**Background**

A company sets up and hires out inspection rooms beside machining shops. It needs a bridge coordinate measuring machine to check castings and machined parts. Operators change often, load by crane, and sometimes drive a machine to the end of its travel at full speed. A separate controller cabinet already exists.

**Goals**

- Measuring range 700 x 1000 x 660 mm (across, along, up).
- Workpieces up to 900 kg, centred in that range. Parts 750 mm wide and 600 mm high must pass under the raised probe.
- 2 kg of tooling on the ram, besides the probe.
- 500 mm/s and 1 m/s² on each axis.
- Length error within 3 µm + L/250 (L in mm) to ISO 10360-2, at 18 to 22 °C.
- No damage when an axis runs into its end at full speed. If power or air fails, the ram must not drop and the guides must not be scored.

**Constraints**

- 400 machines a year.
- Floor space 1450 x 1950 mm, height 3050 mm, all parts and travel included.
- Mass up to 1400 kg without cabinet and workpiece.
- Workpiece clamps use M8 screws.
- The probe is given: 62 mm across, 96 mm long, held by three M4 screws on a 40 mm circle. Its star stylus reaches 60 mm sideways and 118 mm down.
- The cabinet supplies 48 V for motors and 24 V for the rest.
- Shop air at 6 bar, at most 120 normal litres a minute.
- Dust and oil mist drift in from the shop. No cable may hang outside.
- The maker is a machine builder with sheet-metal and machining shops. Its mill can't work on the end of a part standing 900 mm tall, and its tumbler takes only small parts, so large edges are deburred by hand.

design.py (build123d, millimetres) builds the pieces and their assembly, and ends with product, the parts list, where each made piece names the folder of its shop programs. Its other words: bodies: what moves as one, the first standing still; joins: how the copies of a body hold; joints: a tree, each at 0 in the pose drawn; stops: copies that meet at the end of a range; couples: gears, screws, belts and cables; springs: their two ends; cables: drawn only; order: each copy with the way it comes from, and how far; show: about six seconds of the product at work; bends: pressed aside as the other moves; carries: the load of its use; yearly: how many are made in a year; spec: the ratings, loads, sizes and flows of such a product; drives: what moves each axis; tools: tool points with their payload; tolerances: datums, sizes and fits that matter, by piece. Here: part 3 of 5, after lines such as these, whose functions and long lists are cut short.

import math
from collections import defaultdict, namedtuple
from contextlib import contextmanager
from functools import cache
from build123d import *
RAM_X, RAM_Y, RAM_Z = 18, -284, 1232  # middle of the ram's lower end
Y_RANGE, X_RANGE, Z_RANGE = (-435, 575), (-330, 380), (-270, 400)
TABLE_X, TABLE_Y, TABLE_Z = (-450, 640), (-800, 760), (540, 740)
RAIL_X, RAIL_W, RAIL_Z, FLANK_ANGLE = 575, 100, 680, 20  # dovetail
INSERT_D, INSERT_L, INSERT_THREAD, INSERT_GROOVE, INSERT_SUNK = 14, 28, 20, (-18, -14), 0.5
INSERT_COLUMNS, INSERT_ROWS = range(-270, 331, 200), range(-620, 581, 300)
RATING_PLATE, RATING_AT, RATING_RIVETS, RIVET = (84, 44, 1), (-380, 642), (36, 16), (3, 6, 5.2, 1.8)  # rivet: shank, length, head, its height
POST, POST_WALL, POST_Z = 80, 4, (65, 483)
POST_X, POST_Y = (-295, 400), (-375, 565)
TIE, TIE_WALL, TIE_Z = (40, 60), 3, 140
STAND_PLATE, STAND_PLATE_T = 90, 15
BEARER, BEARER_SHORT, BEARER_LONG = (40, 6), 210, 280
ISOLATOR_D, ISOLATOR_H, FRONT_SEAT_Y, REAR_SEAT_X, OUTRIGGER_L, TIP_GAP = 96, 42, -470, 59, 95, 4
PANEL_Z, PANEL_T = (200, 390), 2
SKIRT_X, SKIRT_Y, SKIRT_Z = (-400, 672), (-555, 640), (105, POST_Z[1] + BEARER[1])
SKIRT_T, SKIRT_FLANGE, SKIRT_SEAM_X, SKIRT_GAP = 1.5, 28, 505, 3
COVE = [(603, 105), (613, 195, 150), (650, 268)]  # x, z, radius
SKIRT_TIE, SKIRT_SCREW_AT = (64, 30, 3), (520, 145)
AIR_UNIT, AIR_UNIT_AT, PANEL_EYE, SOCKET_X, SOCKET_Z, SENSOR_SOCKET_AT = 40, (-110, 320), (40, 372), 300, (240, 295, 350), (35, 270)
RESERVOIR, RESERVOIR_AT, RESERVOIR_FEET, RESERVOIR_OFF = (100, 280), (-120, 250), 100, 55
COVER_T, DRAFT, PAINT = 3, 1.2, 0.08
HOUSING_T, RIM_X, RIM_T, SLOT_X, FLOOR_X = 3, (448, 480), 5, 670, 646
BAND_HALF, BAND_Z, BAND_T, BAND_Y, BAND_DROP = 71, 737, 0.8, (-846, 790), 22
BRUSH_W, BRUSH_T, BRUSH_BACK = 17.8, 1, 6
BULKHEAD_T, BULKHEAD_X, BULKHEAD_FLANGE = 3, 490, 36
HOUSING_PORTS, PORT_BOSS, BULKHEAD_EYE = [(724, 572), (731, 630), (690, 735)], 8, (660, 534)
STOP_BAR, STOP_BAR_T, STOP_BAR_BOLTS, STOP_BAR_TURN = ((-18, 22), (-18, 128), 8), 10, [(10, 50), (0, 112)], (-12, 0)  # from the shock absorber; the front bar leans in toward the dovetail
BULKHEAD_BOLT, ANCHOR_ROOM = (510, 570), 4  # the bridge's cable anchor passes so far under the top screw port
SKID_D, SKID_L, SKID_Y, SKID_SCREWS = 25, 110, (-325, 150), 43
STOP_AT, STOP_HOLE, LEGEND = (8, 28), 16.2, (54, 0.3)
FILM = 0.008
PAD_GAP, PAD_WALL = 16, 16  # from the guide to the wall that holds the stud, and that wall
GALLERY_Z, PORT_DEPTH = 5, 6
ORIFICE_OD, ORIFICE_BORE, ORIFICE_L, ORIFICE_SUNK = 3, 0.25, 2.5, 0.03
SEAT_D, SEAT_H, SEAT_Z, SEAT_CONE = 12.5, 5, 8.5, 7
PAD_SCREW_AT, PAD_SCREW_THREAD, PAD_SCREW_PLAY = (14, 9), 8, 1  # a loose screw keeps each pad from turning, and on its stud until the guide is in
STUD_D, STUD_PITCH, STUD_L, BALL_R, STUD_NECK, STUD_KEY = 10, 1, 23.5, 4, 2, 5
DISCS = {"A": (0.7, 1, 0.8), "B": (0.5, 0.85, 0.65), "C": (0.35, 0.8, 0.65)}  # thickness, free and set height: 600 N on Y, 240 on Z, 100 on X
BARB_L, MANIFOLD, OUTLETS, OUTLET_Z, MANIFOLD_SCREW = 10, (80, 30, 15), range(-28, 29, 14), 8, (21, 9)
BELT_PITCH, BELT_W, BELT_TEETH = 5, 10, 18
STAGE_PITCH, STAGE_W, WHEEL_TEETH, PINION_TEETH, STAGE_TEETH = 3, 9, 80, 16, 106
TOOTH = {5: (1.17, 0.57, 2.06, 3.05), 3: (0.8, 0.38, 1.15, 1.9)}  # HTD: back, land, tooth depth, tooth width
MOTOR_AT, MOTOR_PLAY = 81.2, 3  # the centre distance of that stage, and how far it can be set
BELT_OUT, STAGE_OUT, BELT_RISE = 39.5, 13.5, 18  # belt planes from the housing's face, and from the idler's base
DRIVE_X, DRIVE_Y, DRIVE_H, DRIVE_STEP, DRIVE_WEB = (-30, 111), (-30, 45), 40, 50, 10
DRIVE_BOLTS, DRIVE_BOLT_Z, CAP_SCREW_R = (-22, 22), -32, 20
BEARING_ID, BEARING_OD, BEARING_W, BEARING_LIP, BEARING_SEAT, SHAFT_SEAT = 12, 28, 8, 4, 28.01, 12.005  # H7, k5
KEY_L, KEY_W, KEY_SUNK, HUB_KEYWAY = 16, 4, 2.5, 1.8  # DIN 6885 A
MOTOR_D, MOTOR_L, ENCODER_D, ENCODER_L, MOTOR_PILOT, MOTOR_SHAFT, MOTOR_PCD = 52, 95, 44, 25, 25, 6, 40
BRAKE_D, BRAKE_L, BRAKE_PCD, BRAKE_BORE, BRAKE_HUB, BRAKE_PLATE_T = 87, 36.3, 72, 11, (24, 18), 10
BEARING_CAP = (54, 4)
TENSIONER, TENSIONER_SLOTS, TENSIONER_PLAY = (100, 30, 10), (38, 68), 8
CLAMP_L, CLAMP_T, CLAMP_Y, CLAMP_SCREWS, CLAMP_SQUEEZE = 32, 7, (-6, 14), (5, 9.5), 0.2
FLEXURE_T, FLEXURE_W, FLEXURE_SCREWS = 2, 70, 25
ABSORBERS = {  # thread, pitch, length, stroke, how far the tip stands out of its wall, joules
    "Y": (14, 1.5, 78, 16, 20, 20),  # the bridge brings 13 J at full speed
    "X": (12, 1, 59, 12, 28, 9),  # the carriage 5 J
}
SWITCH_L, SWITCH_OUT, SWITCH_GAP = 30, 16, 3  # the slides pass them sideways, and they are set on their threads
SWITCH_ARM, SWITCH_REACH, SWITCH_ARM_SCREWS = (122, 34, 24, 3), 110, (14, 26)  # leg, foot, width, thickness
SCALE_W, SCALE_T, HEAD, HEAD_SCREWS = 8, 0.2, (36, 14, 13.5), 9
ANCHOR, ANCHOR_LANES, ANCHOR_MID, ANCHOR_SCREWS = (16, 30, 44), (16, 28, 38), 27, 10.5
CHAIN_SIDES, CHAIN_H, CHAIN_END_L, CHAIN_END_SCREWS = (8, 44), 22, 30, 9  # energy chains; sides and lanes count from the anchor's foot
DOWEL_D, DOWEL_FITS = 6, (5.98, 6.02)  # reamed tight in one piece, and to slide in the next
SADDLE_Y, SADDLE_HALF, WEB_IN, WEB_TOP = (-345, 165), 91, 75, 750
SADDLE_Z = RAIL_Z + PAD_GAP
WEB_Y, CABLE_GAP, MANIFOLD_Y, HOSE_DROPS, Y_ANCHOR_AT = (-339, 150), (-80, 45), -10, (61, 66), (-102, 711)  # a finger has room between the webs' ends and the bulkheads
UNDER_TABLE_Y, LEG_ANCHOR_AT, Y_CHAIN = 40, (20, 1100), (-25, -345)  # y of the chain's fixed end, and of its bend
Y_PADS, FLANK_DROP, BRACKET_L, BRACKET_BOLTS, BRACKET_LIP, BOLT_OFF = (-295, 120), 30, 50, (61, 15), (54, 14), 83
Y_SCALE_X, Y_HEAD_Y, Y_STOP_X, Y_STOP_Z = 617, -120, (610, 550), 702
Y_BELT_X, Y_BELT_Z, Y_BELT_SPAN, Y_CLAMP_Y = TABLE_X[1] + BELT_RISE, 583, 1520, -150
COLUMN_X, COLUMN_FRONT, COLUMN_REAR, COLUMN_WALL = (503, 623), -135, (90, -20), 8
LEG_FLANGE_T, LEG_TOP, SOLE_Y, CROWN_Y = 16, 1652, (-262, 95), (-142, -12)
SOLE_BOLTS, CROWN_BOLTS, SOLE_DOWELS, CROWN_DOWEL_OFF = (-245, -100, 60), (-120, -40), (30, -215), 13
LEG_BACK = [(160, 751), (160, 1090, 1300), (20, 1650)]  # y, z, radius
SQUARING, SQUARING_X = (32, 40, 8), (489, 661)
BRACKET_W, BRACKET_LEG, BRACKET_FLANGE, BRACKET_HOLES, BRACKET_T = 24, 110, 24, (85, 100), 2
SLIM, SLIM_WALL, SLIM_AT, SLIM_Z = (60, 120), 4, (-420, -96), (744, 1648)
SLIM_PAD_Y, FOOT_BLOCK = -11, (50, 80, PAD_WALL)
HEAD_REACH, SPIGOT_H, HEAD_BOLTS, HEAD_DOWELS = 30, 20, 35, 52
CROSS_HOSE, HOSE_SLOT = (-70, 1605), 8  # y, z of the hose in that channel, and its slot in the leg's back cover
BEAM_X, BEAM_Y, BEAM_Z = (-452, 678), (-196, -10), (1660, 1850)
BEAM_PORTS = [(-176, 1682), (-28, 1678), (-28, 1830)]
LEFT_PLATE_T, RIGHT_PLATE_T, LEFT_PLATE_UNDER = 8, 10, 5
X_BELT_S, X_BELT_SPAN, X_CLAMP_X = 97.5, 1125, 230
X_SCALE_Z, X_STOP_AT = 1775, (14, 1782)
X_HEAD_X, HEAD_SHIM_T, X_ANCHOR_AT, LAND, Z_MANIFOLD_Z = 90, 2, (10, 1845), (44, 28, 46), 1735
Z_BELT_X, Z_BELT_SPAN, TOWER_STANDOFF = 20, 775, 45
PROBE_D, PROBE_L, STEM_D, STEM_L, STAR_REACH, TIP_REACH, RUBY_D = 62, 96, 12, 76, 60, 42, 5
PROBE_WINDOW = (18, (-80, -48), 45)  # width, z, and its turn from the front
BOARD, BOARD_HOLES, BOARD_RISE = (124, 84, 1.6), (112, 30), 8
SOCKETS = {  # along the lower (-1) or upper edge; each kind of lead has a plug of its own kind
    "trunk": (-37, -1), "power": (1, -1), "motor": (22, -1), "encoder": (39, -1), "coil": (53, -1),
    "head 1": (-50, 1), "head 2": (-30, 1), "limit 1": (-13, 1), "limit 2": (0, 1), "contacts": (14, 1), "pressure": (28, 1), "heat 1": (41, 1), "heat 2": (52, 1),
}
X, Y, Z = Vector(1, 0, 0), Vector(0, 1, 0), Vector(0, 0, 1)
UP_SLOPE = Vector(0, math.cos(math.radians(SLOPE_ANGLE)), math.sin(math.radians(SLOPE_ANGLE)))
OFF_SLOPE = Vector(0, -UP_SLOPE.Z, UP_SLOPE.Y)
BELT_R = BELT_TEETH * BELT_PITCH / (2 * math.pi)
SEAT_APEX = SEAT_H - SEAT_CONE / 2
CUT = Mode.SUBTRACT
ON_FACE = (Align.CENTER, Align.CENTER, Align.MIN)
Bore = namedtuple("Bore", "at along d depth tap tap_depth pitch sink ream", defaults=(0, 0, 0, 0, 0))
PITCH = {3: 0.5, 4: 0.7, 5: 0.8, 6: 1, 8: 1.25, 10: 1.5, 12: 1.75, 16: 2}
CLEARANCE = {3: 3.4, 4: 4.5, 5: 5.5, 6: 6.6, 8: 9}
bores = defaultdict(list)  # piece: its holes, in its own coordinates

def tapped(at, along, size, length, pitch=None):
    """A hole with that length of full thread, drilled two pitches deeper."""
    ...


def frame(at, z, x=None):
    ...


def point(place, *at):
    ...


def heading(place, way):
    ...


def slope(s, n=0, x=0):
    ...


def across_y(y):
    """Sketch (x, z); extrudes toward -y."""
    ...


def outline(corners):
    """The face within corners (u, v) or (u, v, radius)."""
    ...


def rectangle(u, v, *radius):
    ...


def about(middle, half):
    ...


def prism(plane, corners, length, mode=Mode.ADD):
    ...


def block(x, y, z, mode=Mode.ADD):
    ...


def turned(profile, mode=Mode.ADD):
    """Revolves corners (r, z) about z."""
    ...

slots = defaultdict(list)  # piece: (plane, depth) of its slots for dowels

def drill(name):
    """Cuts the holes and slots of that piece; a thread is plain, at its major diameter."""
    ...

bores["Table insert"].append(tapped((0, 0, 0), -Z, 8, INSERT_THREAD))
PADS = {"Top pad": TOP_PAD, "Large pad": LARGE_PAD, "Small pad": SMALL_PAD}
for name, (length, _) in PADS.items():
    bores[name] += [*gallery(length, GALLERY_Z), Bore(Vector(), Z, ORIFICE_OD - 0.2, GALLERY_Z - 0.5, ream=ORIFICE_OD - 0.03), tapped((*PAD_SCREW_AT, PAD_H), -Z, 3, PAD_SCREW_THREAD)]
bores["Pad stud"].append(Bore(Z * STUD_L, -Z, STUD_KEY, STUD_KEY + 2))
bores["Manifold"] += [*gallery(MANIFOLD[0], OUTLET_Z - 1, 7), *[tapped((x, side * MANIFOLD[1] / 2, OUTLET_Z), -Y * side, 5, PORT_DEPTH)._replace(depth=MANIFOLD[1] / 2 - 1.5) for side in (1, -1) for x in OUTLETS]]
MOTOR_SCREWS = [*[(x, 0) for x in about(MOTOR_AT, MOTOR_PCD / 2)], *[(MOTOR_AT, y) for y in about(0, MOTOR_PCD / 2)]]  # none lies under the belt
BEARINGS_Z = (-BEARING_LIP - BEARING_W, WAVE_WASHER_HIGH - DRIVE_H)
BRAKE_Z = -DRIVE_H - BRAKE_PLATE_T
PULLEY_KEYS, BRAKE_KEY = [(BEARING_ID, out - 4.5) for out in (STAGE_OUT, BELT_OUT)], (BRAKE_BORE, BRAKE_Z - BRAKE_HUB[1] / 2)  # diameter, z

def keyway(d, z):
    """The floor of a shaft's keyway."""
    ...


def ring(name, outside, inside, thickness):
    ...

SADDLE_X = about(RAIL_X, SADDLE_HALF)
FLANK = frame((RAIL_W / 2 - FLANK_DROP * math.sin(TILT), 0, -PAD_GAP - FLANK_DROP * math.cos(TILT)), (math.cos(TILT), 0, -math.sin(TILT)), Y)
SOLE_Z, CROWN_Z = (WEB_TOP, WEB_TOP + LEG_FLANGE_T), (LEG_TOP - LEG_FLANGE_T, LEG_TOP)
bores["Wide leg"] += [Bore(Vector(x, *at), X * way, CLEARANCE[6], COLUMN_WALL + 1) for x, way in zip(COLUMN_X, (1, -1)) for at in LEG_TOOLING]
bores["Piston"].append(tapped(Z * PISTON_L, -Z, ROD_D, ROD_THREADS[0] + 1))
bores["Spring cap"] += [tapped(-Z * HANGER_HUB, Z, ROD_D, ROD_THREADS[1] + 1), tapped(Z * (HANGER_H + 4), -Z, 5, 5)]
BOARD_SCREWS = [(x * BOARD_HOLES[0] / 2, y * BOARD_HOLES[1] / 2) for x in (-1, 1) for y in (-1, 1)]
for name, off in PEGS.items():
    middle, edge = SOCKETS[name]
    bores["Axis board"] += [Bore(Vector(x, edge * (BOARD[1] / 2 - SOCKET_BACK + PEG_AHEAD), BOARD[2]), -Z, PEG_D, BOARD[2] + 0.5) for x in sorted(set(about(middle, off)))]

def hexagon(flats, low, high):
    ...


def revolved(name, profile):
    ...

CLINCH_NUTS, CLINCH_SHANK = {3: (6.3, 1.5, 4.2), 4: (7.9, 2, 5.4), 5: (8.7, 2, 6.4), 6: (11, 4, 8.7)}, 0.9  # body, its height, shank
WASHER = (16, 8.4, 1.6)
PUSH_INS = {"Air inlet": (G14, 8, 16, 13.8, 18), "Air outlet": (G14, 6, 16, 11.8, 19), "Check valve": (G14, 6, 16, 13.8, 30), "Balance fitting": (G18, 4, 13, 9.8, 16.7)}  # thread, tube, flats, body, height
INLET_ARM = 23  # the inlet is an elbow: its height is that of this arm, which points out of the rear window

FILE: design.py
# ---------------------------------------------------------------- bought units

MOTOR_GLANDS = {"motor": (10 - MOTOR_L, MOTOR_D / 2), "encoder": (-MOTOR_L - ENCODER_L / 2, ENCODER_D / 2)}


def make_servo_motor():
    r, small = MOTOR_D / 2, ENCODER_D / 2
    with BuildPart() as motor:
        turned([(0, -MOTOR_L - ENCODER_L), (small, -MOTOR_L - ENCODER_L, 2), (small, -MOTOR_L), (r, -MOTOR_L, 2), (r, 0), (MOTOR_PILOT / 2, 0), (MOTOR_PILOT / 2, 2), (MOTOR_SHAFT / 2 + 0.05, 2), (MOTOR_SHAFT / 2 + 0.05, -20), (0, -20)])
        for z, reach in MOTOR_GLANDS.values():
            with Locations(frame((0, 0, z), -X)):
                Cylinder(5, reach + 6, align=ON_FACE)
        drill("Servo motor")
    return motor.part


def make_motor_shaft():
    tip = DRIVE_WEB + STAGE_OUT + STAGE_W / 2 + 1
    with BuildPart() as spindle:
        turned([(0, -20), (MOTOR_SHAFT / 2, -20), (MOTOR_SHAFT / 2, tip - 0.4), (MOTOR_SHAFT / 2 - 0.4, tip), (0, tip)])
        block(about(0, 4), (-4, 0.5 - MOTOR_SHAFT / 2), (6, tip), CUT)
    return spindle.part


def tooth_circle(pitch):
    """Radius of an HTD tooth, and how far its centre lies under the land."""
    _, _, depth, width = TOOTH[pitch]
    radius = (width**2 / 4 + depth**2) / (2 * depth)
    return radius, depth - radius


PULLEYS = {  # pitch, teeth, belt width, bore, hub diameter, flange
    "Stage wheel": (STAGE_PITCH, WHEEL_TEETH, STAGE_W, BEARING_ID, 26, 0),
    "Pinion": (STAGE_PITCH, PINION_TEETH, STAGE_W, MOTOR_SHAFT, 17, 0.8),
    "Belt pulley": (BELT_PITCH, BELT_TEETH, BELT_W, BEARING_ID, 26, 1.5),
    "Idler wheel": (BELT_PITCH, BELT_TEETH, BELT_W, 17.1, 0, 1.5),
}
HUB_END, SET_SCREW_Z = -13, -9.5


def make_pulley(name):
    """Its origin lies in the belt's middle plane, and its hub behind."""
    pitch, teeth, width, bore, hub, flange = PULLEYS[name]
    r, (groove, sunk), half = teeth * pitch / (2 * math.pi) - TOOTH[pitch][1], tooth_circle(pitch), width / 2 + 0.5
    with BuildPart() as pulley:
        with BuildSketch():
            Circle(r - 0.03)
            with PolarLocations(r - sunk, teeth):
                Circle(groove + 0.1, mode=CUT)
        extrude(amount=half, both=True)
        for side in (1, -1) if flange else ():
            with Locations((0, 0, side * (half + flange / 2))):
                Cylinder(r + 2.2, flange)
        if hub:
            with Locations((0, 0, HUB_END)):
                Cylinder(hub / 2, -HUB_END - half, align=ON_FACE)
        Hole(bore / 2)
        if bore == BEARING_ID:
            block(about(0, KEY_W / 2), (-bore / 2 - HUB_KEYWAY, 0), about(0, HUB_END)[::-1], CUT)
        drill(name)
    return pulley.part


IDLER_L = 16


def make_idler_sleeve():
    return revolved("", [(4.2, 0), (10, 0), (10, 0.9), (8.5, 0.9), (8.5, IDLER_L), (4.2, IDLER_L)])


def make_belt(pitch, width, first, second, span):
    """An endless toothed belt round two wheels of so many teeth, the second one span along x."""
    back, land, depth, wide = TOOTH[pitch]
    big, small = first * pitch / (2 * math.pi), second * pitch / (2 * math.pi)
    lean = math.asin((big - small) / span)
    wrap, run = big * (math.pi / 2 + lean), span * math.cos(lean)
    half = wrap + run + small * (math.pi / 2 - lean)
    count = round(2 * half / pitch)

    def at(s, out):
        side, s = (1, s) if 0 <= s <= half else (-1, -s if s < 0 else 2 * half - s)
        straight = min(max(s - wrap, 0), run)
        turn = min(s, wrap) / big + max(s - wrap - run, 0) / small
        radius = big - (big - small) * straight / run + out
        return Vector(span * straight / run - radius * math.cos(turn), side * radius * math.sin(turn))

    middles = [k * 2 * half / count for k in range(count)]
    teeth = [Edge.make_three_point_arc(at(s - wide / 2, -land), at(s, -land - depth), at(s + wide / 2, -land)) for s in middles]
    inside = Wire([edge for tooth, after in zip(teeth, teeth[1:] + teeth[:1]) for edge in (tooth, Edge.make_line(tooth @ 1, after @ 0))])
    a, b, c, d = (at(s, back) for s in (-wrap, wrap, wrap + run, 2 * half - wrap - run))
    outside = Wire([Edge.make_three_point_arc(a, at(0, back), b), Edge.make_line(b, c), Edge.make_three_point_arc(c, at(half, back), d), Edge.make_line(d, a)])
    with BuildPart() as belt:
        extrude(Face(outside, [inside]), amount=width / 2, both=True)
    return belt.part


BRAKE_SCREWS = [(BRAKE_PCD / 2 * math.cos(math.radians(a)), BRAKE_PCD / 2 * math.sin(math.radians(a))) for a in (90, 210, 330)]


def make_brake_body():
    with BuildPart() as body:
        turned(rectangle((BRAKE_HUB[0] / 2 + 1, BRAKE_D / 2), (6.1, BRAKE_L)))
        with Locations(*BRAKE_SCREWS):
            Cylinder(4, 7, align=ON_FACE)
        drill("Brake body")
    return body.part


def make_brake_rotor():
    (hub, long), bore = BRAKE_HUB, BRAKE_BORE / 2
    with BuildPart() as rotor:
        turned([(bore, 0), (31, 0), (31, 6), (hub / 2, 6), (hub / 2, long), (bore, long)])
        block(about(0, KEY_W / 2), (0, bore + HUB_KEYWAY), (0, long), CUT)
    return rotor.part


def make_stop_body():
    return revolved("", [(0, -9.5), (8, -9.5), (8, 0), (10, 0), (10, 5, 1.2), (6.7, 5), (6.7, 0), (0, 0)])


def make_stop_head():
    return revolved("", [(0, 4.2), (6.56, 4.2), (6.56, 13), (15, 13, 1.5), (15, 27, 7), (0, 27)])


def make_stop_nut():
    with BuildPart() as nut:
        turned(rectangle((8, 10), (-6, -2)))
        with PolarLocations(10, 12):
            Cylinder(1, 12, mode=CUT)
    return nut.part


STOP_TABS, STOP_TAB_Z = rectangle(about(0, 4.4), about(0, 6.65)), -34


def make_stop_contacts():
    with BuildPart() as contacts:
        prism(Plane.XY.offset(-9.5), rectangle(about(0, 10), about(0, 10), 2), -6)
        block(about(0, 8.7), about(0, 8.9), (-28, -15))
        with Locations(*[(x, y, STOP_TAB_Z) for x, y in STOP_TABS]):
            Box(2.8, 0.5, 6, align=ON_FACE)
    return contacts.part


def make_stop_legend():
    return ring("", LEGEND[0], STOP_HOLE, LEGEND[1])


AIR_UNITS = {  # what stands on (+) or hangs from each module: radius, height
    "Service unit": {"particle filter": (17, -95), "oil filter": (17, -95), "regulator": (15, 62), "valve": (13, 55), "pressure switch": (11, 50)},
    "Balance regulator": {"precision regulator": (14, 60)},
}


def modules(name):
    return {module: (k + (1 - len(AIR_UNITS[name])) / 2) * AIR_UNIT for k, module in enumerate(AIR_UNITS[name])}


def make_air_unit(name):
    """A row of modules with their passage along x and their backs on y = 0."""
    half, length = AIR_UNIT / 2, AIR_UNIT * len(AIR_UNITS[name])
    with BuildPart() as unit:
        for x, (radius, height) in zip(modules(name).values(), AIR_UNITS[name].values()):
            prism(across_y(0), rectangle(about(x, half), about(0, half), 3), -AIR_UNIT)
            with Locations(frame((x, half, 0), Z * height)):
                Cylinder(radius, abs(height), align=ON_FACE)
        if name == "Service unit":
            with Locations(frame((modules(name)["regulator"], AIR_UNIT, 0), Y)):
                Cylinder(half - 1, 14, align=ON_FACE)  # gauge
        with Locations((0, half, 0)):
            Cylinder(3, length, rotation=(0, 90, 0), mode=CUT)
        drill(name)
    return unit.part


def make_air_reservoir():
    """Its axis lies along x, and its two feet on y = 0."""
    r, half, boss = RESERVOIR[0] / 2, RESERVOIR[1] / 2, 12
    side = [(half, 3), (half, boss), (half - 6, boss), (half - 6, r, r / 2)]
    with BuildPart() as tank:
        revolve(Pos(0, -RESERVOIR_OFF) * outline([*side, *[(-x, *rest) for x, *rest in side[::-1]]]), axis=Axis((0, -RESERVOIR_OFF, 0), X))
        for x in about(0, RESERVOIR_FEET):
            block(about(x, boss), (r - RESERVOIR_OFF - 8, 0), about(0, 15))
        drill("Air reservoir")
    return tank.part


def make_sensor_socket():
    with BuildPart() as body:
        hexagon(11, 0, 3)
        turned([(0, -9), (4, -9), (4, 11), (2.8, 11), (2.8, 4), (0, 4)])
    return body.part


def make_trunk_socket():
    with BuildPart() as body:
        prism(Plane.XY, rectangle(about(0, 16), about(0, 16), 3), 3)
        turned([(0, -20), (10, -20), (10, 1), (11.5, 1), (11.5, 24), (9.5, 24), (9.5, 10), (0, 10)])
        drill("Trunk socket")
    return body.part


def make_probe():
    r, (wide, span, turn) = PROBE_D / 2, PROBE_WINDOW
    nose = [(r - 12, -PROBE_L), (r - 6, 10 - PROBE_L), (r - 7, 10 - PROBE_L), (r - 7, 11.5 - PROBE_L), (r - 5, 11.5 - PROBE_L)]
    with BuildPart() as probe:
        turned([(0, -PROBE_L), *nose, (r - 1, -42), (r - 3, -42), (r - 3, -38), (r, -38), (r, -8), (r - 4, -8), (r - 4, 0), (0, 0)])
        prism(Plane(Rot(0, 0, turn) * Location(across_y(7 - r))), rectangle(about(0, wide / 2), span, 4), r, CUT)
        drill("Probe")
    return probe.part


def make_star_stylus():
    """An M3 extension with five ruby-tipped styli."""
    with BuildPart() as star:
        turned([(0, -STEM_L - 6), (9, -STEM_L - 6, 1), (9, 6 - STEM_L, 1), (STEM_D / 2 - 1, 6 - STEM_L), (STEM_D / 2 - 1, -8), (STEM_D, -6), (STEM_D, 0), (1.5, 0), (1.5, 4), (0, 4)])
        for way, reach in ((X, STAR_REACH), (Y, STAR_REACH), (-X, STAR_REACH), (-Y, STAR_REACH), (-Z, TIP_REACH)):
            with Locations(frame((0, 0, -STEM_L), way)):
                Cylinder(3, reach / 2, align=ON_FACE)
                Cylinder(1.5, reach - RUBY_D / 2, align=ON_FACE)
                with Locations((0, 0, reach - RUBY_D / 2)):
                    Sphere(RUBY_D / 2)
    return star.part


BELT_SPANS = {"X": X_BELT_SPAN, "Y": Y_BELT_SPAN, "Z": Z_BELT_SPAN}
SCALES = {axis: high - low + 50 for axis, (low, high) in (("X", X_RANGE), ("Y", Y_RANGE), ("Z", Z_RANGE))}

# ---------------------------------------------------------------- assembly plan

Copy = namedtuple("Copy", "name label place")
where, riding, joins, order = defaultdict(list), defaultdict(list), [], []
joints, couples, drives, stops, cables = [], [], [], [], []
now = {"body": "frame", "steps": order, "groups": 0}
CARRIAGE, GUIDE, RAM_END = Pos(RAM_X, 0, 0), Pos(RAM_X, RAM_Y, 0), Pos(RAM_X, RAM_Y, RAM_Z)


def numbers(vector):
    return [round(v, 4) + 0 for v in Vector(vector)]


def copy(name, place, body=None):
    where[name].append(place)
    label = f"{name}-{len(where[name])}"
    riding[body or now["body"]].append(label)
    return Copy(name, label, place)


def coming(name, place):
    """The next copy of that name, for holes that it needs before it is put."""
    return Copy(name, f"{name}-{len(where[name]) + 1}", place)


def step(labels, *moves):
    """One step of the order; moves lead from the place outward."""
    if len(moves) > 1:
        now["steps"].append({"put": labels, "path": [numbers(move) for move in moves]})
    else:
        now["steps"].append({"put": labels, "from": numbers(moves[0].normalized()), "travel": round(moves[0].length, 1)})


def put(name, place, *moves, body=None):
    """One copy; without moves it comes down its own z."""
    new = copy(name, place, body)
    step([new.label], *(moves or [heading(place, Z) * 60]))
    return new


def put_all(name, places, *moves):
    new = [copy(name, place) for place in places]
    step([each.label for each in new], *moves)
    return new


@contextmanager
def group(*moves):
    """What is put inside is built on the bench, and then fitted as one."""
    outer, now["steps"] = now["steps"], []
    yield
    now["groups"] += 1
    name = f"{now['steps'][0].get('put', ['unit'])[0].lstrip('@')} set {now['groups']}"
    outer.append({"group": name, "steps": now["steps"]})
    now["steps"] = outer
    step(["@" + name], *moves)


def join(how, first, *others):
    joins.extend([first.label, other.label, how] for other in others)


def bore(piece, hole):
    """Gives a piece the hole that one of its copies needs; of two at one place the deeper stays."""
    back = piece.place.inverse()
    hole = hole._replace(at=Vector(numbers(point(back, *hole.at))), along=heading(back, hole.along))
    holes = bores[piece.name]
    k = next((k for k, old in enumerate(holes) if (hole.at - old.at).length < 0.01), len(holes))
    holes[k : k + 1] = [max([*holes[k : k + 1], hole], key=lambda each: each.depth)]


benches = {}  # thin sheet: its thickness, its body, and the steps in which it gets its nuts


def put_sheet(name, place, thickness, *moves):
    """A sheet that is too thin to tap."""
    with group(*(moves or [heading(place, Z) * 60])):
        new = put(name, place)
        benches[new.label] = thickness, now["body"], now["steps"]
    return new


def thread(piece, at, way, size, length, pitch=None):
    """A tapped hole, or in thin sheet a clinch nut on the far face."""
    if piece.label not in benches or pitch:
        return bore(piece, tapped(at, way, size, length, pitch))
    thickness, body, steps = benches[piece.label]
    bore(piece, Bore(at, way, CLINCH_NUTS[size][2], thickness + 0.5))
    nut = copy(f"Clinch nut M{size}", frame(at + way * thickness, way), body)
    steps.append({"put": [nut.label], "from": numbers(way), "travel": 6})
    join("press", nut, piece)


def screws(kind, size, length, seats, way, through, into=None, lift=2):
    """Heads bear at seats; through lists (copy, thickness) from the head on, with None for what has its hole."""
    way, seats = Vector(way).normalized(), [Vector(seat) for seat in seats]
    for seat in seats:
        grip = 0
        for piece, thickness in through:
            if piece:
                bore(piece, Bore(seat + way * grip, way, CLEARANCE[size], thickness + 0.5, sink=(2.24 * size + 0.2) * (kind == "Countersunk" and not grip)))
            grip += thickness
        if into:
            thread(into, seat + way * grip, way, size, math.ceil(length - grip + 1.5 * PITCH[size]))
    return put_all(f"{kind} screw M{size}x{length}", [frame(seat, -way) for seat in seats], -way * (length + lift))


def screwed_in(name, place, into, size, length, pitch=None):
    """A part with a threaded stud under its origin."""
    if into:
        thread(into, place.position, -heading(place, Z), size, length, pitch)
    return put(name, place, heading(place, Z) * (length + 2))


def standoffs(size, length, feet, way, into):
    name = f"Standoff M{size}x{length}"
    bores[name] = [tapped(Z * length, -Z, size, min(3 * size, length - 2.5))]
    for foot in feet:
        screwed_in(name, frame(foot, way), into, size, size + 4)
    return [Vector(foot) + Vector(way) * length for foot in feet]


def dowels(length, ends, way, tight, *sliding, proud=0, mate=None):
    """Pins that are driven along way into tight until they stand proud of its face at ends. sliding: (copy, from, to) along the pin, from that face outward.

    With mate, the place of another dowel, the last of sliding gets a slot that points there.
    """
    way, pilot = Vector(way), DOWEL_D - 0.2
    for end in map(Vector, ends):
        bore(tight, Bore(end, way, pilot, length - proud + 1, ream=DOWEL_FITS[0]))
        for piece, start, stop in sliding:
            mouth, depth = end - way * start, stop - start + 1
            if mate is not None and piece is sliding[-1][0]:
                slots[piece.name].append((Plane(piece.place.inverse() * frame(mouth, -way, Vector(mate) - end)), depth))
            else:
                bore(piece, Bore(mouth, -way, pilot, depth, ream=DOWEL_FITS[1]))
    pins = put_all(f"Dowel {DOWEL_D}x{length}", [frame(Vector(end) - way * proud, way) for end in ends], -way * length)
    join("press", tight, *pins)
    return pins


def locating_pair(length, ends, *seat, proud):
    """A dowel in a round hole gives the place, and one in a slot the direction."""
    first, second = ends
    return dowels(length, [first], *seat, proud=proud) + dowels(length, [second], *seat, proud=proud, mate=first)

def spots(place, corners, z=0):
    return [point(place, u, v, z) for u, v in corners]


def port(place, fitting, body=None):
    """Screws a fitting into an M5 port; gives the place of its tip."""
    put(fitting, place, heading(place, Z) * 6, body=body)
    return place * Pos(0, 0, BARB_L)


def push_in(name, unit, way, arm=0):
    """Screws a fitting into one end of an air unit or the reservoir; gives the place of its mouth. An elbow's arm points along the unit's y."""
    (size, pitch, length), *_, high = PUSH_INS[name]
    long, off = (AIR_UNIT * len(AIR_UNITS[unit.name]), AIR_UNIT / 2) if unit.name in AIR_UNITS else (RESERVOIR[1], -RESERVOIR_OFF)
    place = unit.place * frame(way * long / 2 + Y * off, way, Y.cross(way) if arm else None)
    return screwed_in(name, place, unit, size, length + 2, pitch).place * (frame((0, arm, high), Y) if arm else Pos(0, 0, high))


def air_pad(name, place, carrier, ends, *moves, disc=None, wall=PAD_WALL):
    """A pad on the guide at place, with its stud in the carrier; ends says which of its ports (-x, +x) take a hose."""
    up, at, lift = heading(place, Z), place * Pos(0, 0, FILM), DISCS[disc][2] if disc else 0
    with group(*(moves or [-up * 40])):
        body = put(name, at)
        join("press", put("Orifice", at * Pos(0, 0, ORIFICE_SUNK), -up * 6), body)
        if disc:
            put(f"Disc spring {disc}", at * Pos(0, 0, SEAT_Z))
        put("Ball seat", at * Pos(0, 0, SEAT_Z + lift))
        tips = [port(at * frame((end * PADS[name][0] / 2, 0, GALLERY_Z), X * end), "Hose barb" if hose else "Port plug") for end, hose in zip((-1, 1), ends)]
    outside = PAD_GAP + wall
    bore(carrier, tapped(point(place, 0, 0, outside), -up, STUD_D, wall + 1, STUD_PITCH)._replace(depth=wall + 3))
    bore(carrier, Bore(point(place, *PAD_SCREW_AT, outside), -up, CLEARANCE[3] + 0.2, wall + 1))
    screws("Cap", 3, 5 * math.ceil((wall + PAD_SCREW_THREAD) / 5), [point(place, *PAD_SCREW_AT, outside + PAD_SCREW_PLAY)], -up, [])
    put("Pad stud", at * Pos(0, 0, SEAT_Z + lift + SEAT_APEX + BALL_R * math.sqrt(2)), up * 24)
    put("Stud nut", place * Pos(0, 0, outside), up * 16)
    return tips


def manifold(place, into, plus, minus, ends):
    """Gives the tips of its fittings: along +y, along -y, and at its ends."""
    length, width, height = MANIFOLD
    with group(heading(place, Z) * 60):
        bar = put("Manifold", place)
        rows = [[port(place * frame((x, side * width / 2, OUTLET_Z), Y * side), fitting) for x, fitting in zip(OUTLETS, row)] for side, row in ((1, plus), (-1, minus))]
        rows.append([port(place * frame((end * length / 2, 0, OUTLET_Z - 1), X * end), fitting) for end, fitting in zip((-1, 1), ends)])
    screws("Cap", 4, 22, [point(place, end * MANIFOLD_SCREW[0], end * MANIFOLD_SCREW[1], height) for end in (1, -1)], -heading(place, Z), [(bar, height)], into)
    return rows


def read_head(place, carrier, wall, *moves, shimmed=False):
    """It hangs under place; gives the place of its lead."""
    through = [(carrier, wall - HEAD_SHIM_T), (put("Head shim", place, *moves), HEAD_SHIM_T)] if shimmed else [(carrier, wall)]
    head = put("Read head", place, *(moves or [heading(place, Z) * -40]))
    screws("Cap", 3, wall + 4 + (wall < 16) * 2, spots(place, [(-HEAD_SCREWS, 0), (HEAD_SCREWS, 0)], wall), -heading(place, Z), through)
    bores[head.name] = [tapped((x, 0, 0), -Z, 3, 8) for x in (-HEAD_SCREWS, HEAD_SCREWS)]
    return place * frame((HEAD[0] / 2, 0, -HEAD[2] / 2), X)


def limit_switch(place, wall, thickness):
    screwed_in("Limit switch", place, wall, 8, thickness + 1, 1)
    behind = place * frame((0, 0, -thickness), -Z)
    put("Switch nut", behind, heading(behind, Z) * 12)
    return place * frame((0, 0, SWITCH_OUT - SWITCH_L), -Z)


def slow_switch(at, out, aside, wall):
    """A switch on an arm from the end wall. It looks at the slide's side, which lies at at, from the side aside. Gives the place of its lead."""
    place, t = frame(Vector(at) + aside * (SWITCH_GAP + SWITCH_OUT), out, aside), SWITCH_ARM[3]
    with group(out * 30):
        arm = put("Switch arm", place)
        lead_end = limit_switch(place * frame(Z * SWITCH_REACH, -X), arm, t)
    screws("Cap", 4, 10, [point(place, x, 0, t) for x in SWITCH_ARM_SCREWS], -out, [(arm, t)], wall)
    return lead_end


def shock_absorber(axis, place, wall, thickness, back=0):
    """It is screwed in from behind, and locked there. The wall that holds it lies so far back from place."""
    size, pitch, length, *_ = ABSORBERS[axis]
    out = heading(place, Z)
    thread(wall, place.position - out * back, -out, size, thickness + 1, pitch)
    absorber = put(f"{axis} shock absorber", place, -out * 45)
    put(f"{axis} absorber nut", place * frame((0, 0, -back - thickness), -Z), -out * length)
    return absorber


def chain_end(place, floor, thickness, length):
    """The fixed end of an energy chain, screwed to its floor from below."""
    up = heading(place, Z)
    screws("Button", 4, length, spots(place, [(x, ANCHOR_LANES[1]) for x in about(0, CHAIN_END_SCREWS)], -thickness), up, [(floor, thickness)], put("Chain end", place, up * 10))


def grommet(at, out, wall, thickness, size=12):
    bore(wall, Bore(Vector(at), -out, size, thickness + 0.5))
    join("snap", put(f"Grommet {size}x{thickness}", frame(at, out), out * 10), wall)


def axis_board(place, into):
    """Gives the places of its sockets, which face outward over its two long edges."""
    up, board = heading(place, Z), place * Pos(0, 0, BOARD_RISE)
    tops = standoffs(3, BOARD_RISE, spots(place, BOARD_SCREWS), up, into)
    screws("Button", 3, 6, [top + up * BOARD[2] for top in tops], -up, [(put("Axis board", board, up * 30), BOARD[2])])
    return {name: board * frame((x, edge * (BOARD[1] / 2 + 1), BOARD[2] + 5), Y * edge) for name, (x, edge) in SOCKETS.items()}


def cable_anchor(place, into):
    anchor = put("Cable anchor", place)
    screws("Cap", 4, 50, spots(place, [(0, -ANCHOR_SCREWS), (0, ANCHOR_SCREWS)], ANCHOR[2]), -heading(place, Z), [(anchor, ANCHOR[2])], into)


KEY_TOP = BEARING_ID / 2 - KEY_SUNK + KEY_W


def key(place, spot, body):
    put("Parallel key", place * Location(keyway(*spot)), heading(place, -Y) * 12, body=body)


def pulley(name, place, body, size, seat):
    """One set screw bears on the key or flat, whose face lies at the radius seat, and one on the shaft."""
    new, (*_, inside, hub, _) = put(name, place, body=body), PULLEYS[name]
    bores[name] = [tapped(way * hub / 2 + Z * SET_SCREW_Z, -way, size, (hub - inside) / 2 + 1)._replace(depth=(hub - inside) / 2 + 1.5) for way in (-Y, X)]
    for way, tip in ((-Y, seat), (X, inside / 2)):
        put(f"Set screw M{size}x5", place * frame(way * (tip + 5) + Z * SET_SCREW_Z, way), heading(place, way) * 12, body=body)
    return new


def belt(name, place):
    new = copy(name, place)
    now["steps"].append({"put": [new.label], "in_place": "wound"})
    return new


def hinge(name, place):
    joints.append({"name": name, "type": "hinge", "on": now["body"], "moves": name, "at": numbers(place.position), "axis": numbers(heading(place, Z))})


def belt_drive(axis, place, into, bolt, peak, *moves, braked=False):
    """Motor, 5 : 1 belt stage and pulley shaft; its foot is the housing's +y face. peak: the newtons at its amplifier's limit."""
    up, spindle, rotor = heading(place, Z), f"{axis} shaft", f"{axis} rotor"
    motor_at, clocked = place * Pos(MOTOR_AT, 0, -DRIVE_WEB), Rot(0, 0, 45)  # the pinion's set screws stand between the motor's screws
    with group(*moves):
        housing = put("Drive housing", place)
        with group(-up * 100):
            axle = put("Brake shaft" if braked else "Drive shaft", place, body=spindle)
            for z, way in zip(BEARINGS_Z, (70, -45)):
                if way < 0:
                    put("Bearing spacer", place * Pos(0, 0, z + BEARING_W), up * -60)
                inner, outer = copy("Bearing inner", place * Pos(0, 0, z), spindle), copy("Bearing outer", place * Pos(0, 0, z))
                step([inner.label, outer.label], up * way)
                join("press", inner, axle)
        put("Wave washer", place * Pos(0, 0, -DRIVE_H), -up * 50)
        name, thickness, length = ("Brake plate", BRAKE_PLATE_T, 20) if braked else ("Bearing cap", BEARING_CAP[1], 12)
        cap = put(name, place * Pos(0, 0, -DRIVE_H - thickness), -up * 50)
        screws("Countersunk" if braked else "Cap", 5, length, spots(place, [(0, -CAP_SCREW_R), (0, CAP_SCREW_R)], -DRIVE_H - thickness), up, [(cap, thickness)], housing)
        if braked:
            seat = place * frame((0, 0, BRAKE_Z), -Z, X)
            key(place, BRAKE_KEY, spindle)
            body, disc = copy("Brake body", seat), copy("Brake rotor", seat, spindle)
            step([body.label, disc.label], -up * 50)
            screws("Cap", 4, 45, spots(seat, BRAKE_SCREWS, BRAKE_L), up, [(body, BRAKE_L)], cap)
        motor, motor_shaft = copy("Servo motor", motor_at), copy("Motor shaft", motor_at * clocked, rotor)
        step([motor.label, motor_shaft.label], -up * 60)
        screws("Cap", 4, 16, spots(place, MOTOR_SCREWS[:2]), -up, [(None, DRIVE_WEB)], motor)
        pinion = pulley("Pinion", place * Pos(MOTOR_AT, 0, STAGE_OUT) * clocked, rotor, 3, MOTOR_SHAFT / 2 - 0.5)
        key(place, PULLEY_KEYS[0], spindle)
        wheel = pulley("Stage wheel", place * Pos(0, 0, STAGE_OUT), spindle, 4, KEY_TOP)
        stage = belt("Stage belt", place * Pos(0, 0, STAGE_OUT))
        screws("Cap", 4, 16, spots(place, MOTOR_SCREWS[2:]), -up, [(None, DRIVE_WEB)], motor)  # all four are tightened once the belt is set
        key(place, PULLEY_KEYS[1], spindle)
        driver = pulley("Belt pulley", place * Pos(0, 0, BELT_OUT), spindle, 4, KEY_TOP)
    screws("Cap", 8, bolt, [point(place, x, DRIVE_Y[0], DRIVE_BOLT_Z) for x in DRIVE_BOLTS], heading(place, Y), [(housing, DRIVE_Y[1] - DRIVE_Y[0])], into)
    hinge(spindle, place)
    hinge(rotor, motor_at)
    couples.append({"follows": rotor, "drive": spindle, "between": [pinion.label, wheel.label], "belt": stage.label, "ratio": WHEEL_TEETH / PINION_TEETH})
    drives.append({"joint": axis, "by": [motor.label, motor_shaft.label], "rated": 116, "peak": peak, "speed": 500, "brake": braked})  # 0.35 N m at 2.6 A, 5 : 1, 14.3 radius, 95 %
    leads = {name: motor_at * frame((-reach - 6, 0, z), -X) for name, (z, reach) in MOTOR_GLANDS.items()}
    return driver, housing, leads


def idler(axis, place, plate, grip, length):
    """The wheel on its sleeve, at its height over place; grip is what its screw passes."""
    up = heading(place, Z)
    sleeve, wheel = copy("Idler sleeve", place * Pos(0, 0, TENSIONER[2])), copy("Idler wheel", place * Pos(0, 0, BELT_RISE), f"{axis} idler")
    step([sleeve.label, wheel.label], up * 30)
    screws("Button", 8, length, [point(place, 0, 0, TENSIONER[2] + IDLER_L)], -up, [(None, grip)], plate)
    hinge(f"{axis} idler", place)
    return wheel


def tensioner(axis, place, into, length):
    """The idler on its slotted plate, set to 150 N in each run of the belt; x runs toward the drive. Gives the wheel."""
    up, thickness = heading(place, Z), TENSIONER[2]
    with group(up * 40):
        wheel = idler(axis, place, put("Tensioner", place), IDLER_L, 25)
    washers = put_all("Washer", [place * Pos(x, 0, thickness) for x in TENSIONER_SLOTS], up * 10)
    screws("Cap", 8, length, [point(washer.place, 0, 0, WASHER[2]) for washer in washers], -up, [(None, WASHER[2] + thickness)], into)
    return wheel


def long_belt(axis, driver, idler):
    way = (idler.place.position - driver.place.position).normalized()
    loop = belt(f"{axis} belt", frame(driver.place.position, heading(driver.place, Z), way))
    couples.append({"follows": f"{axis} idler", "drive": f"{axis} shaft", "between": [idler.label, driver.label], "belt": loop.label})
    return loop


def belt_clamp(axis, place, arm, thickness, length, driver, loop, ratio, *moves):
    up, back = heading(place, Z), TOOTH[BELT_PITCH][0]
    clamp = put("Belt clamp", place, -up * 4, *moves)
    screws("Cap", 4, length, spots(place, [(x * CLAMP_SCREWS[0], CLAMP_SCREWS[1]) for x in (-1, 1)], back + thickness), -up, [(arm, thickness)])
    bores[clamp.name] = [tapped((x * CLAMP_SCREWS[0], CLAMP_SCREWS[1], back), -Z, 4, CLAMP_T + 1.5) for x in (-1, 1)]
    couples.insert(0, {"follows": f"{axis} shaft", "drive": axis, "between": [driver.label, clamp.label], "belt": loop.label, "ratio": ratio * 360 / (BELT_TEETH * BELT_PITCH)})


def insert(at, out):
    """Bonds an M8 insert into the granite. Those under fittings lie flush, so that the screw's preload doesn't pull on the bond."""
    sunk = INSERT_SUNK * (out == Z)
    bore(granite, Bore(Vector(at), -out, INSERT_D + 0.2, sunk + INSERT_L))
    return frame(Vector(at) - out * sunk, out)


def cover_bracket(place, carrier, cover_screw):
    """Its leg is screwed to the carrier; the cover's screw is noted for later."""
    side = heading(place, X)
    bracket = put_sheet("Cover bracket", place, BRACKET_T, -side * 40)
    screws("Cap", 4, 8, [point(place, -BRACKET_T, 0, z) for z in BRACKET_HOLES], side, [(bracket, BRACKET_T)], carrier)
    cover_screw.append(bracket)
    return bracket


def screw_cover(cover, brackets):
    for bracket in brackets:
        screws("Button", 4, 8, [point(bracket.place, 14, 0, -COVER_T)], heading(bracket.place, Z), [(cover, COVER_T)], bracket)


HERE = Location()
THIN, THICK, PLUG = "Hose barb", "Trunk barb", "Port plug"

# The stand
posts = {(x, y): put("Stand post", Pos(x, y, POST_Z[0])) if (x, y) == (POST_X[0], POST_Y[0]) else None for x in POST_X for y in POST_Y}
rails, stand_ties = {}, []
for start, end, way in (((0, 0), (0, 1), Y), ((0, 0), (1, 0), X), ((1, 0), (1, 1), Y), ((0, 1), (1, 1), X)):
    first, second = ((POST_X[i], POST_Y[j]) for i, j in (start, end))
    kind, members = "Long" if way == Y else "Cross", []
    for member, z, half in (("rail", POST_Z[1] - POST / 2, POST / 2), ("tie", TIE_Z, TIE[1] / 2)):
        members.append(put(f"{kind} {member}", frame(Vector(*first, z) + way * POST / 2, way, Z.cross(way)), way.cross(Z) * 120))
        bores[members[-1].name] = [Bore(Vector(0, -half, 100), Y, 6, 6)]  # vent for welding
    posts[second] = posts[second] or put("Stand post", Pos(*second, POST_Z[0]), way * 100)
    rails[first, second] = members[0]
    stand_ties.append(members[1])
    for member in members:
        join("weld", member, posts[first], posts[second])
left_rail, front_rail, right_rail, rear_rail = rails.values()
bores["Stand plate"].append(tapped(Z * STAND_PLATE_T, -Z, 16, STAND_PLATE_T + 4))
for (x, y), post in posts.items():
    join("weld", post, put("Stand plate", Pos(x, y, POST_Z[1])), put("Stand plate", Pos(x, y, POST_Z[0] - STAND_PLATE_T), -Z * 30))
SEATS, STAND_TOP = [*[(x, FRONT_SEAT_Y) for x in POST_X], (REAR_SEAT_X, POST_Y[1])], POST_Z[1] + STAND_PLATE_T  # two under the measuring range, one behind it
outriggers = put_all("Outrigger", [frame((x, POST_Y[0] - POST / 2, POST_Z[1] - POST / 2), -Y, X) for x in POST_X], -Y * 30)
for x, outrigger in zip(POST_X, outriggers):
    join("weld", outrigger, posts[x, POST_Y[0]])
for seat, tube in zip(SEATS, [*outriggers, rear_rail]):
    join("weld", tube, put("Stand plate", Pos(*seat, POST_Z[1])))
BEARER_X, BEARER_Y, BEARER_Z, BEARER_SCREW = (-150, 250), (-220, 410), POST_Z[1] + BEARER[1] / 2, 11
bearers = {}
for side, rail, name, ends, inward in (
    ("front", front_rail, "Short bearer", [(x, SKIRT_Y[0] + 4) for x in BEARER_X], Y),
    ("left", left_rail, "Short bearer", [(SKIRT_X[0] + 4, y) for y in BEARER_Y], X),
    ("rear", rear_rail, "Short bearer", [(x, SKIRT_Y[1] - 4) for x in BEARER_X], -Y),
    ("right", right_rail, "Long bearer", [(COVE[-1][0] - 5, y) for y in BEARER_Y], -X),
):
    bearers[side] = put_all(name, [frame((*end, BEARER_Z), inward, Z.cross(inward)) for end in ends], Z * 30)
    join("weld", rail, *bearers[side])
for tie, inward, ends in (  # these back the skirts' free edges against a kick
    (stand_ties[0], X, [(SKIRT_X[0] + 4, 480)]), (stand_ties[2], -X, [(COVE[0][0] + 5, y) for y in BEARER_Y]), (stand_ties[3], -Y, [(BEARER_X[0], SKIRT_Y[1] - 4)]),
):
    join("weld", tie, *put_all("Short bearer", [frame((*end, TIE_Z + (TIE[1] + BEARER[1]) / 2), inward, Z.cross(inward)) for end in ends], Z * 30))
for x, y in posts:
    with group(-Z * 60):
        put("Levelling foot", Pos(x, y, 0))
        put("Foot nut", Pos(x, y, POST_Z[0] - STAND_PLATE_T - 14.8), Z * 80)
isolators = put_all("Isolator", [Pos(*at, STAND_TOP) for at in SEATS], Z * 20)
for x in POST_X:
    with group(Z * 30):
        put("Tip screw", Pos(x, POST_Y[1], TABLE_Z[0] - TIP_GAP - 10))  # clear of the loaded granite; catches it if a load on a rear corner tips it
        put("Foot nut", Pos(x, POST_Y[1], STAND_TOP), -Z * 40)

# The service panel
PANEL_Y = POST_Y[1] - POST / 2
with group(-Y * 80):
    panel = put_sheet("Service panel", HERE, PANEL_T, -Y * 20)
    grommet((PANEL_EYE[0], PANEL_Y, PANEL_EYE[1]), Y, panel, PANEL_T)
    service_unit = put("Service unit", Pos(AIR_UNIT_AT[0], PANEL_Y, AIR_UNIT_AT[1]), Y * 60)
    screws("Cap", 4, 8, [point(service_unit.place, x, -PANEL_T, z) for x in about(0, 2 * AIR_UNIT) for z in (-12, 12)], Y, [(panel, PANEL_T)], service_unit)
    air_inlet, air_outlet = push_in("Air inlet", service_unit, -X, INLET_ARM), push_in("Air outlet", service_unit, X)
    reservoir = put("Air reservoir", Pos(RESERVOIR_AT[0], PANEL_Y - PANEL_T, RESERVOIR_AT[1]), -Y * 60)
    screws("Cap", 6, 10, [point(reservoir.place, x, PANEL_T, 0) for x in about(0, RESERVOIR_FEET)], -Y, [(panel, PANEL_T)], reservoir)
    tank_inlet, tank_outlet = push_in("Check valve", reservoir, X), push_in("Air outlet", reservoir, -X)
    trunks = []
    for z in SOCKET_Z:
        place = frame((SOCKET_X, PANEL_Y, z), Y, X)
        bore(panel, Bore(place.position, -Y, 20.5, PANEL_T + 0.5))
        screws("Cap", 3, 8, spots(place, rectangle(about(0, 12), about(0, 12)), 3), -Y, [(put("Trunk socket", place), 3)], panel)
        trunks.append(place * frame((0, 0, -20), -Z))
    sensor_socket = put("Sensor socket", frame((SENSOR_SOCKET_AT[0], PANEL_Y, SENSOR_SOCKET_AT[1]), Y, X))  # for the workpiece's temperature sensor
    bore(panel, Bore(sensor_socket.place.position, -Y, 8.2, PANEL_T + 0.5))
    put("Switch nut", sensor_socket.place * frame((0, 0, -PANEL_T), -Z), -Y * 12)
for x in POST_X:
    screws("Cap", 4, 6, [(x, PANEL_Y - PANEL_T, z) for z in (PANEL_Z[0] + 25, PANEL_Z[1] - 25)], Y, [(panel, PANEL_T)], posts[x, POST_Y[1]])

# The skirts
ties, skirts = [], {}
for name, y, way, move in (("Front skirt", SKIRT_Y[0], Y, Vector(-300, -300)), ("Rear skirt", SKIRT_Y[1], -Y, Y * 300)):
    with group(move):
        skirts[name] = put(name, HERE)
        ties.append(put_sheet("Skirt tie", frame(Vector(SKIRT_SEAM_X, y, SKIRT_SCREW_AT[1]) + way * SKIRT_T, way, X), SKIRT_TIE[2]))
        join("weld", ties[-1], skirts[name])
cove, side_skirt = put("Cove panel", HERE, X * 150), put("Side skirt", HERE, X * 250)
for side, through in (("front", [skirts["Front skirt"]]), ("left", [skirts["Front skirt"]]), ("rear", [skirts["Rear skirt"]]), ("right", [side_skirt, cove])):
    for bearer in bearers[side]:
        screws("Button", 5, 8, [point(bearer.place, 0, BEARER[1] / 2 + SKIRT_T * len(through), BEARER_SCREW)], -Z, [(sheet, SKIRT_T) for sheet in through], bearer)
for tie, y, way in zip(ties, SKIRT_Y, (Y, -Y)):
    screws("Button", 5, 8, [(SKIRT_SCREW_AT[0], y, SKIRT_SCREW_AT[1])], way, [(side_skirt, SKIRT_T)], tie)

# The table
Y_DRIVE = frame((Y_BELT_X - BELT_OUT, TABLE_Y[1] + DRIVE_Y[1], Y_BELT_Z), X, Z)
Y_IDLER = frame((TABLE_X[1], Y_DRIVE.position.Y - Y_BELT_SPAN, Y_BELT_Z), X, Y)
STOP_BARS = {way: frame((x, face + way * BULKHEAD_T, Y_STOP_Z), Y * way, X * way) * Rot(0, 0, turn) for way, x, face, turn in zip((-1, 1), Y_STOP_X, TABLE_Y, STOP_BAR_TURN)}
BULKHEAD_BOLTS = {way: [BULKHEAD_BOLT, *[(at.X, at.Z) for at in spots(place, STOP_BAR_BOLTS)]] for way, place in STOP_BARS.items()}
with group(Z * 300):
    granite = put("Granite table", HERE)
    for out, places in (
        (Z, [(x, y, TABLE_Z[1]) for x in INSERT_COLUMNS for y in INSERT_ROWS]),
        (-Y, [(x, TABLE_Y[0], z) for x, z in BULKHEAD_BOLTS[-1]]),
        (Y, [*[(x, TABLE_Y[1], z) for x, z in BULKHEAD_BOLTS[1]], *[point(Y_DRIVE, x, DRIVE_Y[1], DRIVE_BOLT_Z) for x in DRIVE_BOLTS]]),
        (X, spots(Y_IDLER, [(x, 0) for x in TENSIONER_SLOTS])),
    ):
        join("glue", granite, *put_all("Table insert", [insert(at, out) for at in places], out * 40))
    table_sensor = put("Heat sensor", frame((120, 260, TABLE_Z[0]), -Z, Y))
    rating_plate = put("Rating plate", frame((RATING_AT[0], TABLE_Y[0], RATING_AT[1]), -Y, X))
    rivets = spots(rating_plate.place, rectangle(*[about(0, half) for half in RATING_RIVETS]), RATING_PLATE[2])
    for at in rivets:
        bore(rating_plate, Bore(at, Y, RIVET[0] + 0.2, RATING_PLATE[2] + 0.5))
        bore(granite, Bore(at + Y * RATING_PLATE[2], Y, RIVET[0] + 0.2, RIVET[1]))
    join("glue", granite, put("Cable clamp", frame((TABLE_X[1] - 30, UNDER_TABLE_Y, TABLE_Z[0]), -Z, X)), table_sensor, rating_plate)
    join("glue", rating_plate, *put_all("Plate rivet", [frame(at, -Y) for at in rivets], -Y * 10))
join("rests", granite, *isolators)
join("glue", granite, put("Y scale", frame((Y_SCALE_X, Y_HEAD_Y + sum(Y_RANGE) / 2, RAIL_Z), Z, Y)))
bulkheads, y_buffers, y_switches = {}, {}, {}


def close_end(way, name):
    face, level = TABLE_Y[way > 0], SADDLE_Z + PAD_WALL / 2
    with group(Y * way * 150):
        bulkheads[way] = put_sheet(name, HERE, BULKHEAD_T)
        grommet((BULKHEAD_EYE[0], face + way * BULKHEAD_T, BULKHEAD_EYE[1]), Y * way, bulkheads[way], BULKHEAD_T, 20)
        y_switches[way] = slow_switch((SADDLE_X[1], face, level), -Y * way, X, bulkheads[way])  # 90 before the absorber; the bridge brakes in 80
    screws("Cap", 8, 20, [(BULKHEAD_BOLT[0], face + way * BULKHEAD_T, BULKHEAD_BOLT[1])], -Y * way, [(bulkheads[way], BULKHEAD_T)])
    bar = put("Stop bar", STOP_BARS[way], Y * way * 2, -Z * 10, Y * way * 60)
    screws("Button", 8, 25, spots(bar.place, STOP_BAR_BOLTS, STOP_BAR_T), -Y * way, [(bar, STOP_BAR_T), (bulkheads[way], BULKHEAD_T)])
    bore(bulkheads[way], Bore(bar.place.position, -Y * way, ABSORBERS["Y"][0] + 2, BULKHEAD_T + 0.5))
    y_buffers[way] = shock_absorber("Y", frame((Y_STOP_X[way > 0], face, Y_STOP_Z), -Y * way), bar, STOP_BAR_T, BULKHEAD_T)


close_end(1, "Rear bulkhead")
y_pulley, _, y_motor = belt_drive("Y", Y_DRIVE, None, 90, 160, Y * 150)  # the rear top pad stays loaded at this peak
y_belt = long_belt("Y", y_pulley, tensioner("Y", Y_IDLER, None, 25))

# The bridge's foot
now["body"] = "bridge"
y_tips = {}
with group(-Y * 1100):
    saddle = put("Saddle", HERE)
    for y in SKID_Y:
        skid = put("Band skid", frame((RAIL_X - SKID_L / 2, y, BAND_Z - SKID_D / 2), X, Y), Z * 40)
        screws("Cap", 5, 30, [(x, y, SADDLE_Z) for x in about(RAIL_X, SKID_SCREWS)], Z, [(saddle, PAD_WALL)], skid)
    for y, ends in zip(Y_PADS, ((0, 1), (1, 0))):
        y_tips["top", y] = air_pad("Top pad", frame((RAIL_X, y, RAIL_Z), Z, Y), saddle, ends)[ends[1]]
        for side in (1, -1):
            place, feed = Pos(RAIL_X, y, SADDLE_Z) * Rot(0, 0, 90 - 90 * side), ends[::side]
            with group(X * side * 80):
                bracket = put("Flank bracket", place)
                y_tips[side, y] = air_pad("Large pad", place * FLANK, bracket, feed, disc="A" if side > 0 else None)[feed[1]]
            screws("Cap", 6, 30, [(RAIL_X + side * BRACKET_BOLTS[0], along, SADDLE_Z + PAD_WALL) for along in about(y, BRACKET_BOLTS[1])], -Z, [(saddle, PAD_WALL)], bracket)
    y_head = read_head(frame((Y_SCALE_X, Y_HEAD_Y, SADDLE_Z), Z, Y), saddle, PAD_WALL)
    foot_left, foot_right, foot_ends = manifold(frame((RAIL_X, MANIFOLD_Y, SADDLE_Z + PAD_WALL), Z, Y), saddle, [THIN, PLUG, PLUG, PLUG, THIN], [THIN, THICK, THICK, THIN, THIN], [THIN, THIN])
    cable_anchor(frame((SADDLE_X[1], *Y_ANCHOR_AT), X, Y), saddle)
DROPS = [*[(RAIL_X + side * HOSE_DROPS[0], MANIFOLD_Y + y) for side in (1, -1) for y in (OUTLETS[0], OUTLETS[-1])], *[(RAIL_X, MANIFOLD_Y + way * HOSE_DROPS[1]) for way in (-1, 1)]]
for x, y in DROPS:
    bore(saddle, Bore(Vector(x, y, SADDLE_Z + PAD_WALL), -Z, 10, PAD_WALL + 1))
flexure = put("Bridge flexure", HERE, X * 40)
screws("Button", 6, 12, [(SADDLE_X[1] + FLEXURE_T, y, SADDLE_Z + 18) for y in about(Y_CLAMP_Y, FLEXURE_SCREWS)], -X, [(flexure, FLEXURE_T)], saddle)
belt_clamp("Y", frame((Y_BELT_X, Y_CLAMP_Y, Y_BELT_Z + BELT_R), Z, Y), flexure, FLEXURE_T, 8, y_pulley, y_belt, -1, X * 50)

# Front bulkhead and dust band
now["body"] = "frame"
close_end(-1, "Front bulkhead")
stops += [{"joint": "Y", "at": end, "between": [saddle.label, y_buffers[way].label]} for end, way in zip(Y_RANGE, (-1, 1))]


def brush(edge, way, under):
    """Its back is stuck under a slot's edge, and its bristles point that way along x."""
    return put("Slot brush", frame((edge - way * BRUSH_BACK, 0, under - BRUSH_T / 2), Z * way, X * way), -Z * 5)


with group(Z * 60):
    band = put("Dust band", HERE)
    join("glue", band, *[brush(RAIL_X + way * BAND_HALF, way, BAND_Z) for way in (1, -1)])
for way, y in zip((-1, 1), BAND_Y):
    screws("Button", 4, 6, [(RAIL_X + x, y + way * BAND_T, BAND_Z - 14) for x in (-45, 45)], -Y * way, [(band, BAND_T)], bulkheads[way])
with group(Z * 30):
    rim = put("Housing rim", frame((sum(RIM_X) / 2, TABLE_Y[1], TABLE_Z[1] + RIM_T / 2), -Y, X))
    join("glue", rim, brush(RIM_X[1], 1, TABLE_Z[1]))
join("glue", granite, rim)

# Legs and beam
now["body"] = "bridge"
toe = put_sheet("Toe bracket", HERE, BRACKET_T)
in_webs = screws("Cap", 5, 12, [(RAIL_X + side * BOLT_OFF, SADDLE_Y[0] + 14, WEB_TOP + BRACKET_T) for side in (1, -1)], -Z, [(toe, BRACKET_T)], saddle)
with group(Z * 60):
    leg = put("Wide leg", HERE)
    in_webs += locating_pair(20, [(RAIL_X + side * BOLT_OFF, y, WEB_TOP) for side, y in zip((-1, 1), SOLE_DOWELS)], Z, leg, (saddle, 0, 10), proud=10)
in_webs += screws("Cap", 8, 30, [(RAIL_X + side * BOLT_OFF, y, SOLE_Z[1]) for side in (1, -1) for y in SOLE_BOLTS], -Z, [(leg, LEG_FLANGE_T)], saddle)
bridge_board = axis_board(frame((COLUMN_X[1], -60, 1000), X, -Y) * Rot(0, 0, 180), leg)
cable_anchor(frame((COLUMN_X[1], *LEG_ANCHOR_AT), X, Z), leg)
back_brackets, BACK_SLOPE = [], Vector(0, LEG_BACK[2][0] - LEG_BACK[1][0], LEG_BACK[2][1] - LEG_BACK[1][1]).normalized()
for side, x in zip((-1, 1), COLUMN_X):
    cover_bracket(frame((x, LEG_BACK[0][0] - COVER_T, 850), -Y, -X * side), leg, back_brackets)
    inward = X.cross(BACK_SLOPE)
    cover_bracket(frame(Vector(x, *LEG_BACK[2]) - BACK_SLOPE * 160 + inward * COVER_T, inward, -X * side), leg, back_brackets)
with group(Z * 60):
    slim = put("Slim leg", Pos(*SLIM_AT, SLIM_Z[0]))
    spot = frame((SLIM_AT[0] + 1, SLIM_AT[1] + SLIM_PAD_Y, TABLE_Z[1]), Z, Y)
    with group(-Z * 60):
        foot = put("Foot block", Pos(0, 0, PAD_GAP) * Pos(spot.position))
        slim_tip = air_pad("Large pad", spot, foot, (0, 1))[1]
    screws("Button", 6, 16, [point(foot.place, FOOT_BLOCK[0] / 2 + SLIM_WALL, y, PAD_WALL / 2) for y in (-27, 27)], -X, [(slim, SLIM_WALL)], foot)
    leg_head = put("Leg head", Pos(*SLIM_AT, SLIM_Z[1]))
    join("glue", leg_head, slim)
grommet((SLIM_AT[0] + SLIM[0] / 2, *CROSS_HOSE), X, slim, SLIM_WALL)
beam, BLOCK_PLACES = coming("Beam", HERE), [frame((x, y, LEG_TOP), Z, X * side) for x, side in zip(SQUARING_X, (1, -1)) for y in CROWN_BOLTS]
blocks, BLOCK_PINS = [], [point(place, RAIL_X - BOLT_OFF - SQUARING_X[0], CROWN_DOWEL_OFF) for place in BLOCK_PLACES]
for k, (place, pin) in enumerate(zip(BLOCK_PLACES, BLOCK_PINS)):  # each block sits on a dowel; two of these, diagonally, go on into a hole and a slot of the beam
    through = [(coming("Squaring block", place), 0, SQUARING[2])]
    if k in (1, 2):
        dowels(32, [pin], -Z, leg, *through, (beam, SQUARING[2], 18), proud=18, mate=BLOCK_PINS[1] if k == 2 else None)
    else:
        dowels(20, [pin], -Z, leg, *through, proud=6)
    blocks.append(put("Squaring block", place))
locating_pair(20, [point(leg_head.place, SLIM[0] / 2 + HEAD_REACH / 2, y, BEAM_Z[0] - SLIM_Z[1]) for y in about(0, HEAD_DOWELS)], -Z, leg_head, (beam, 0, 10), proud=10)
put("Beam", HERE)
for piece in blocks:
    screws("Cap", 8, 40, [(RAIL_X + math.copysign(BOLT_OFF, piece.place.position.X - RAIL_X), piece.place.position.Y, CROWN_Z[0])], Z, [(leg, LEG_FLANGE_T), (piece, SQUARING[2])], beam)
screws("Cap", 8, 25, [point(leg_head.place, SLIM[0] / 2 + HEAD_REACH / 2, y, 0) for y in (-HEAD_BOLTS, HEAD_BOLTS)], Z, [(leg_head, BEAM_Z[0] - SLIM_Z[1])], beam)
join("glue", beam, put("X scale", frame((RAM_X + X_HEAD_X + sum(X_RANGE) / 2, BEAM_Y[1], X_SCALE_Z), Y, X)))
beam_sensor = put("Heat sensor", frame((BEAM_X[1] - 110, BEAM_Y[1], 1700), Y, X))

join("glue", beam, beam_sensor)
right_plate = put("Right end plate", HERE, X * 30)
screws("Countersunk", 5, 25, [(BEAM_X[1] + RIGHT_PLATE_T, *at) for at in BEAM_PORTS], -X, [(right_plate, RIGHT_PLATE_T)], beam)
X_DRIVE = frame(slope(X_BELT_S, BELT_RISE - BELT_OUT, BEAM_X[1] + RIGHT_PLATE_T + DRIVE_Y[1]), OFF_SLOPE, UP_SLOPE)
x_pulley, x_housing, x_motor = belt_drive("X", X_DRIVE, right_plate, 85, 135, X * 150)  # the slim leg and the slope pads stay loaded at this peak
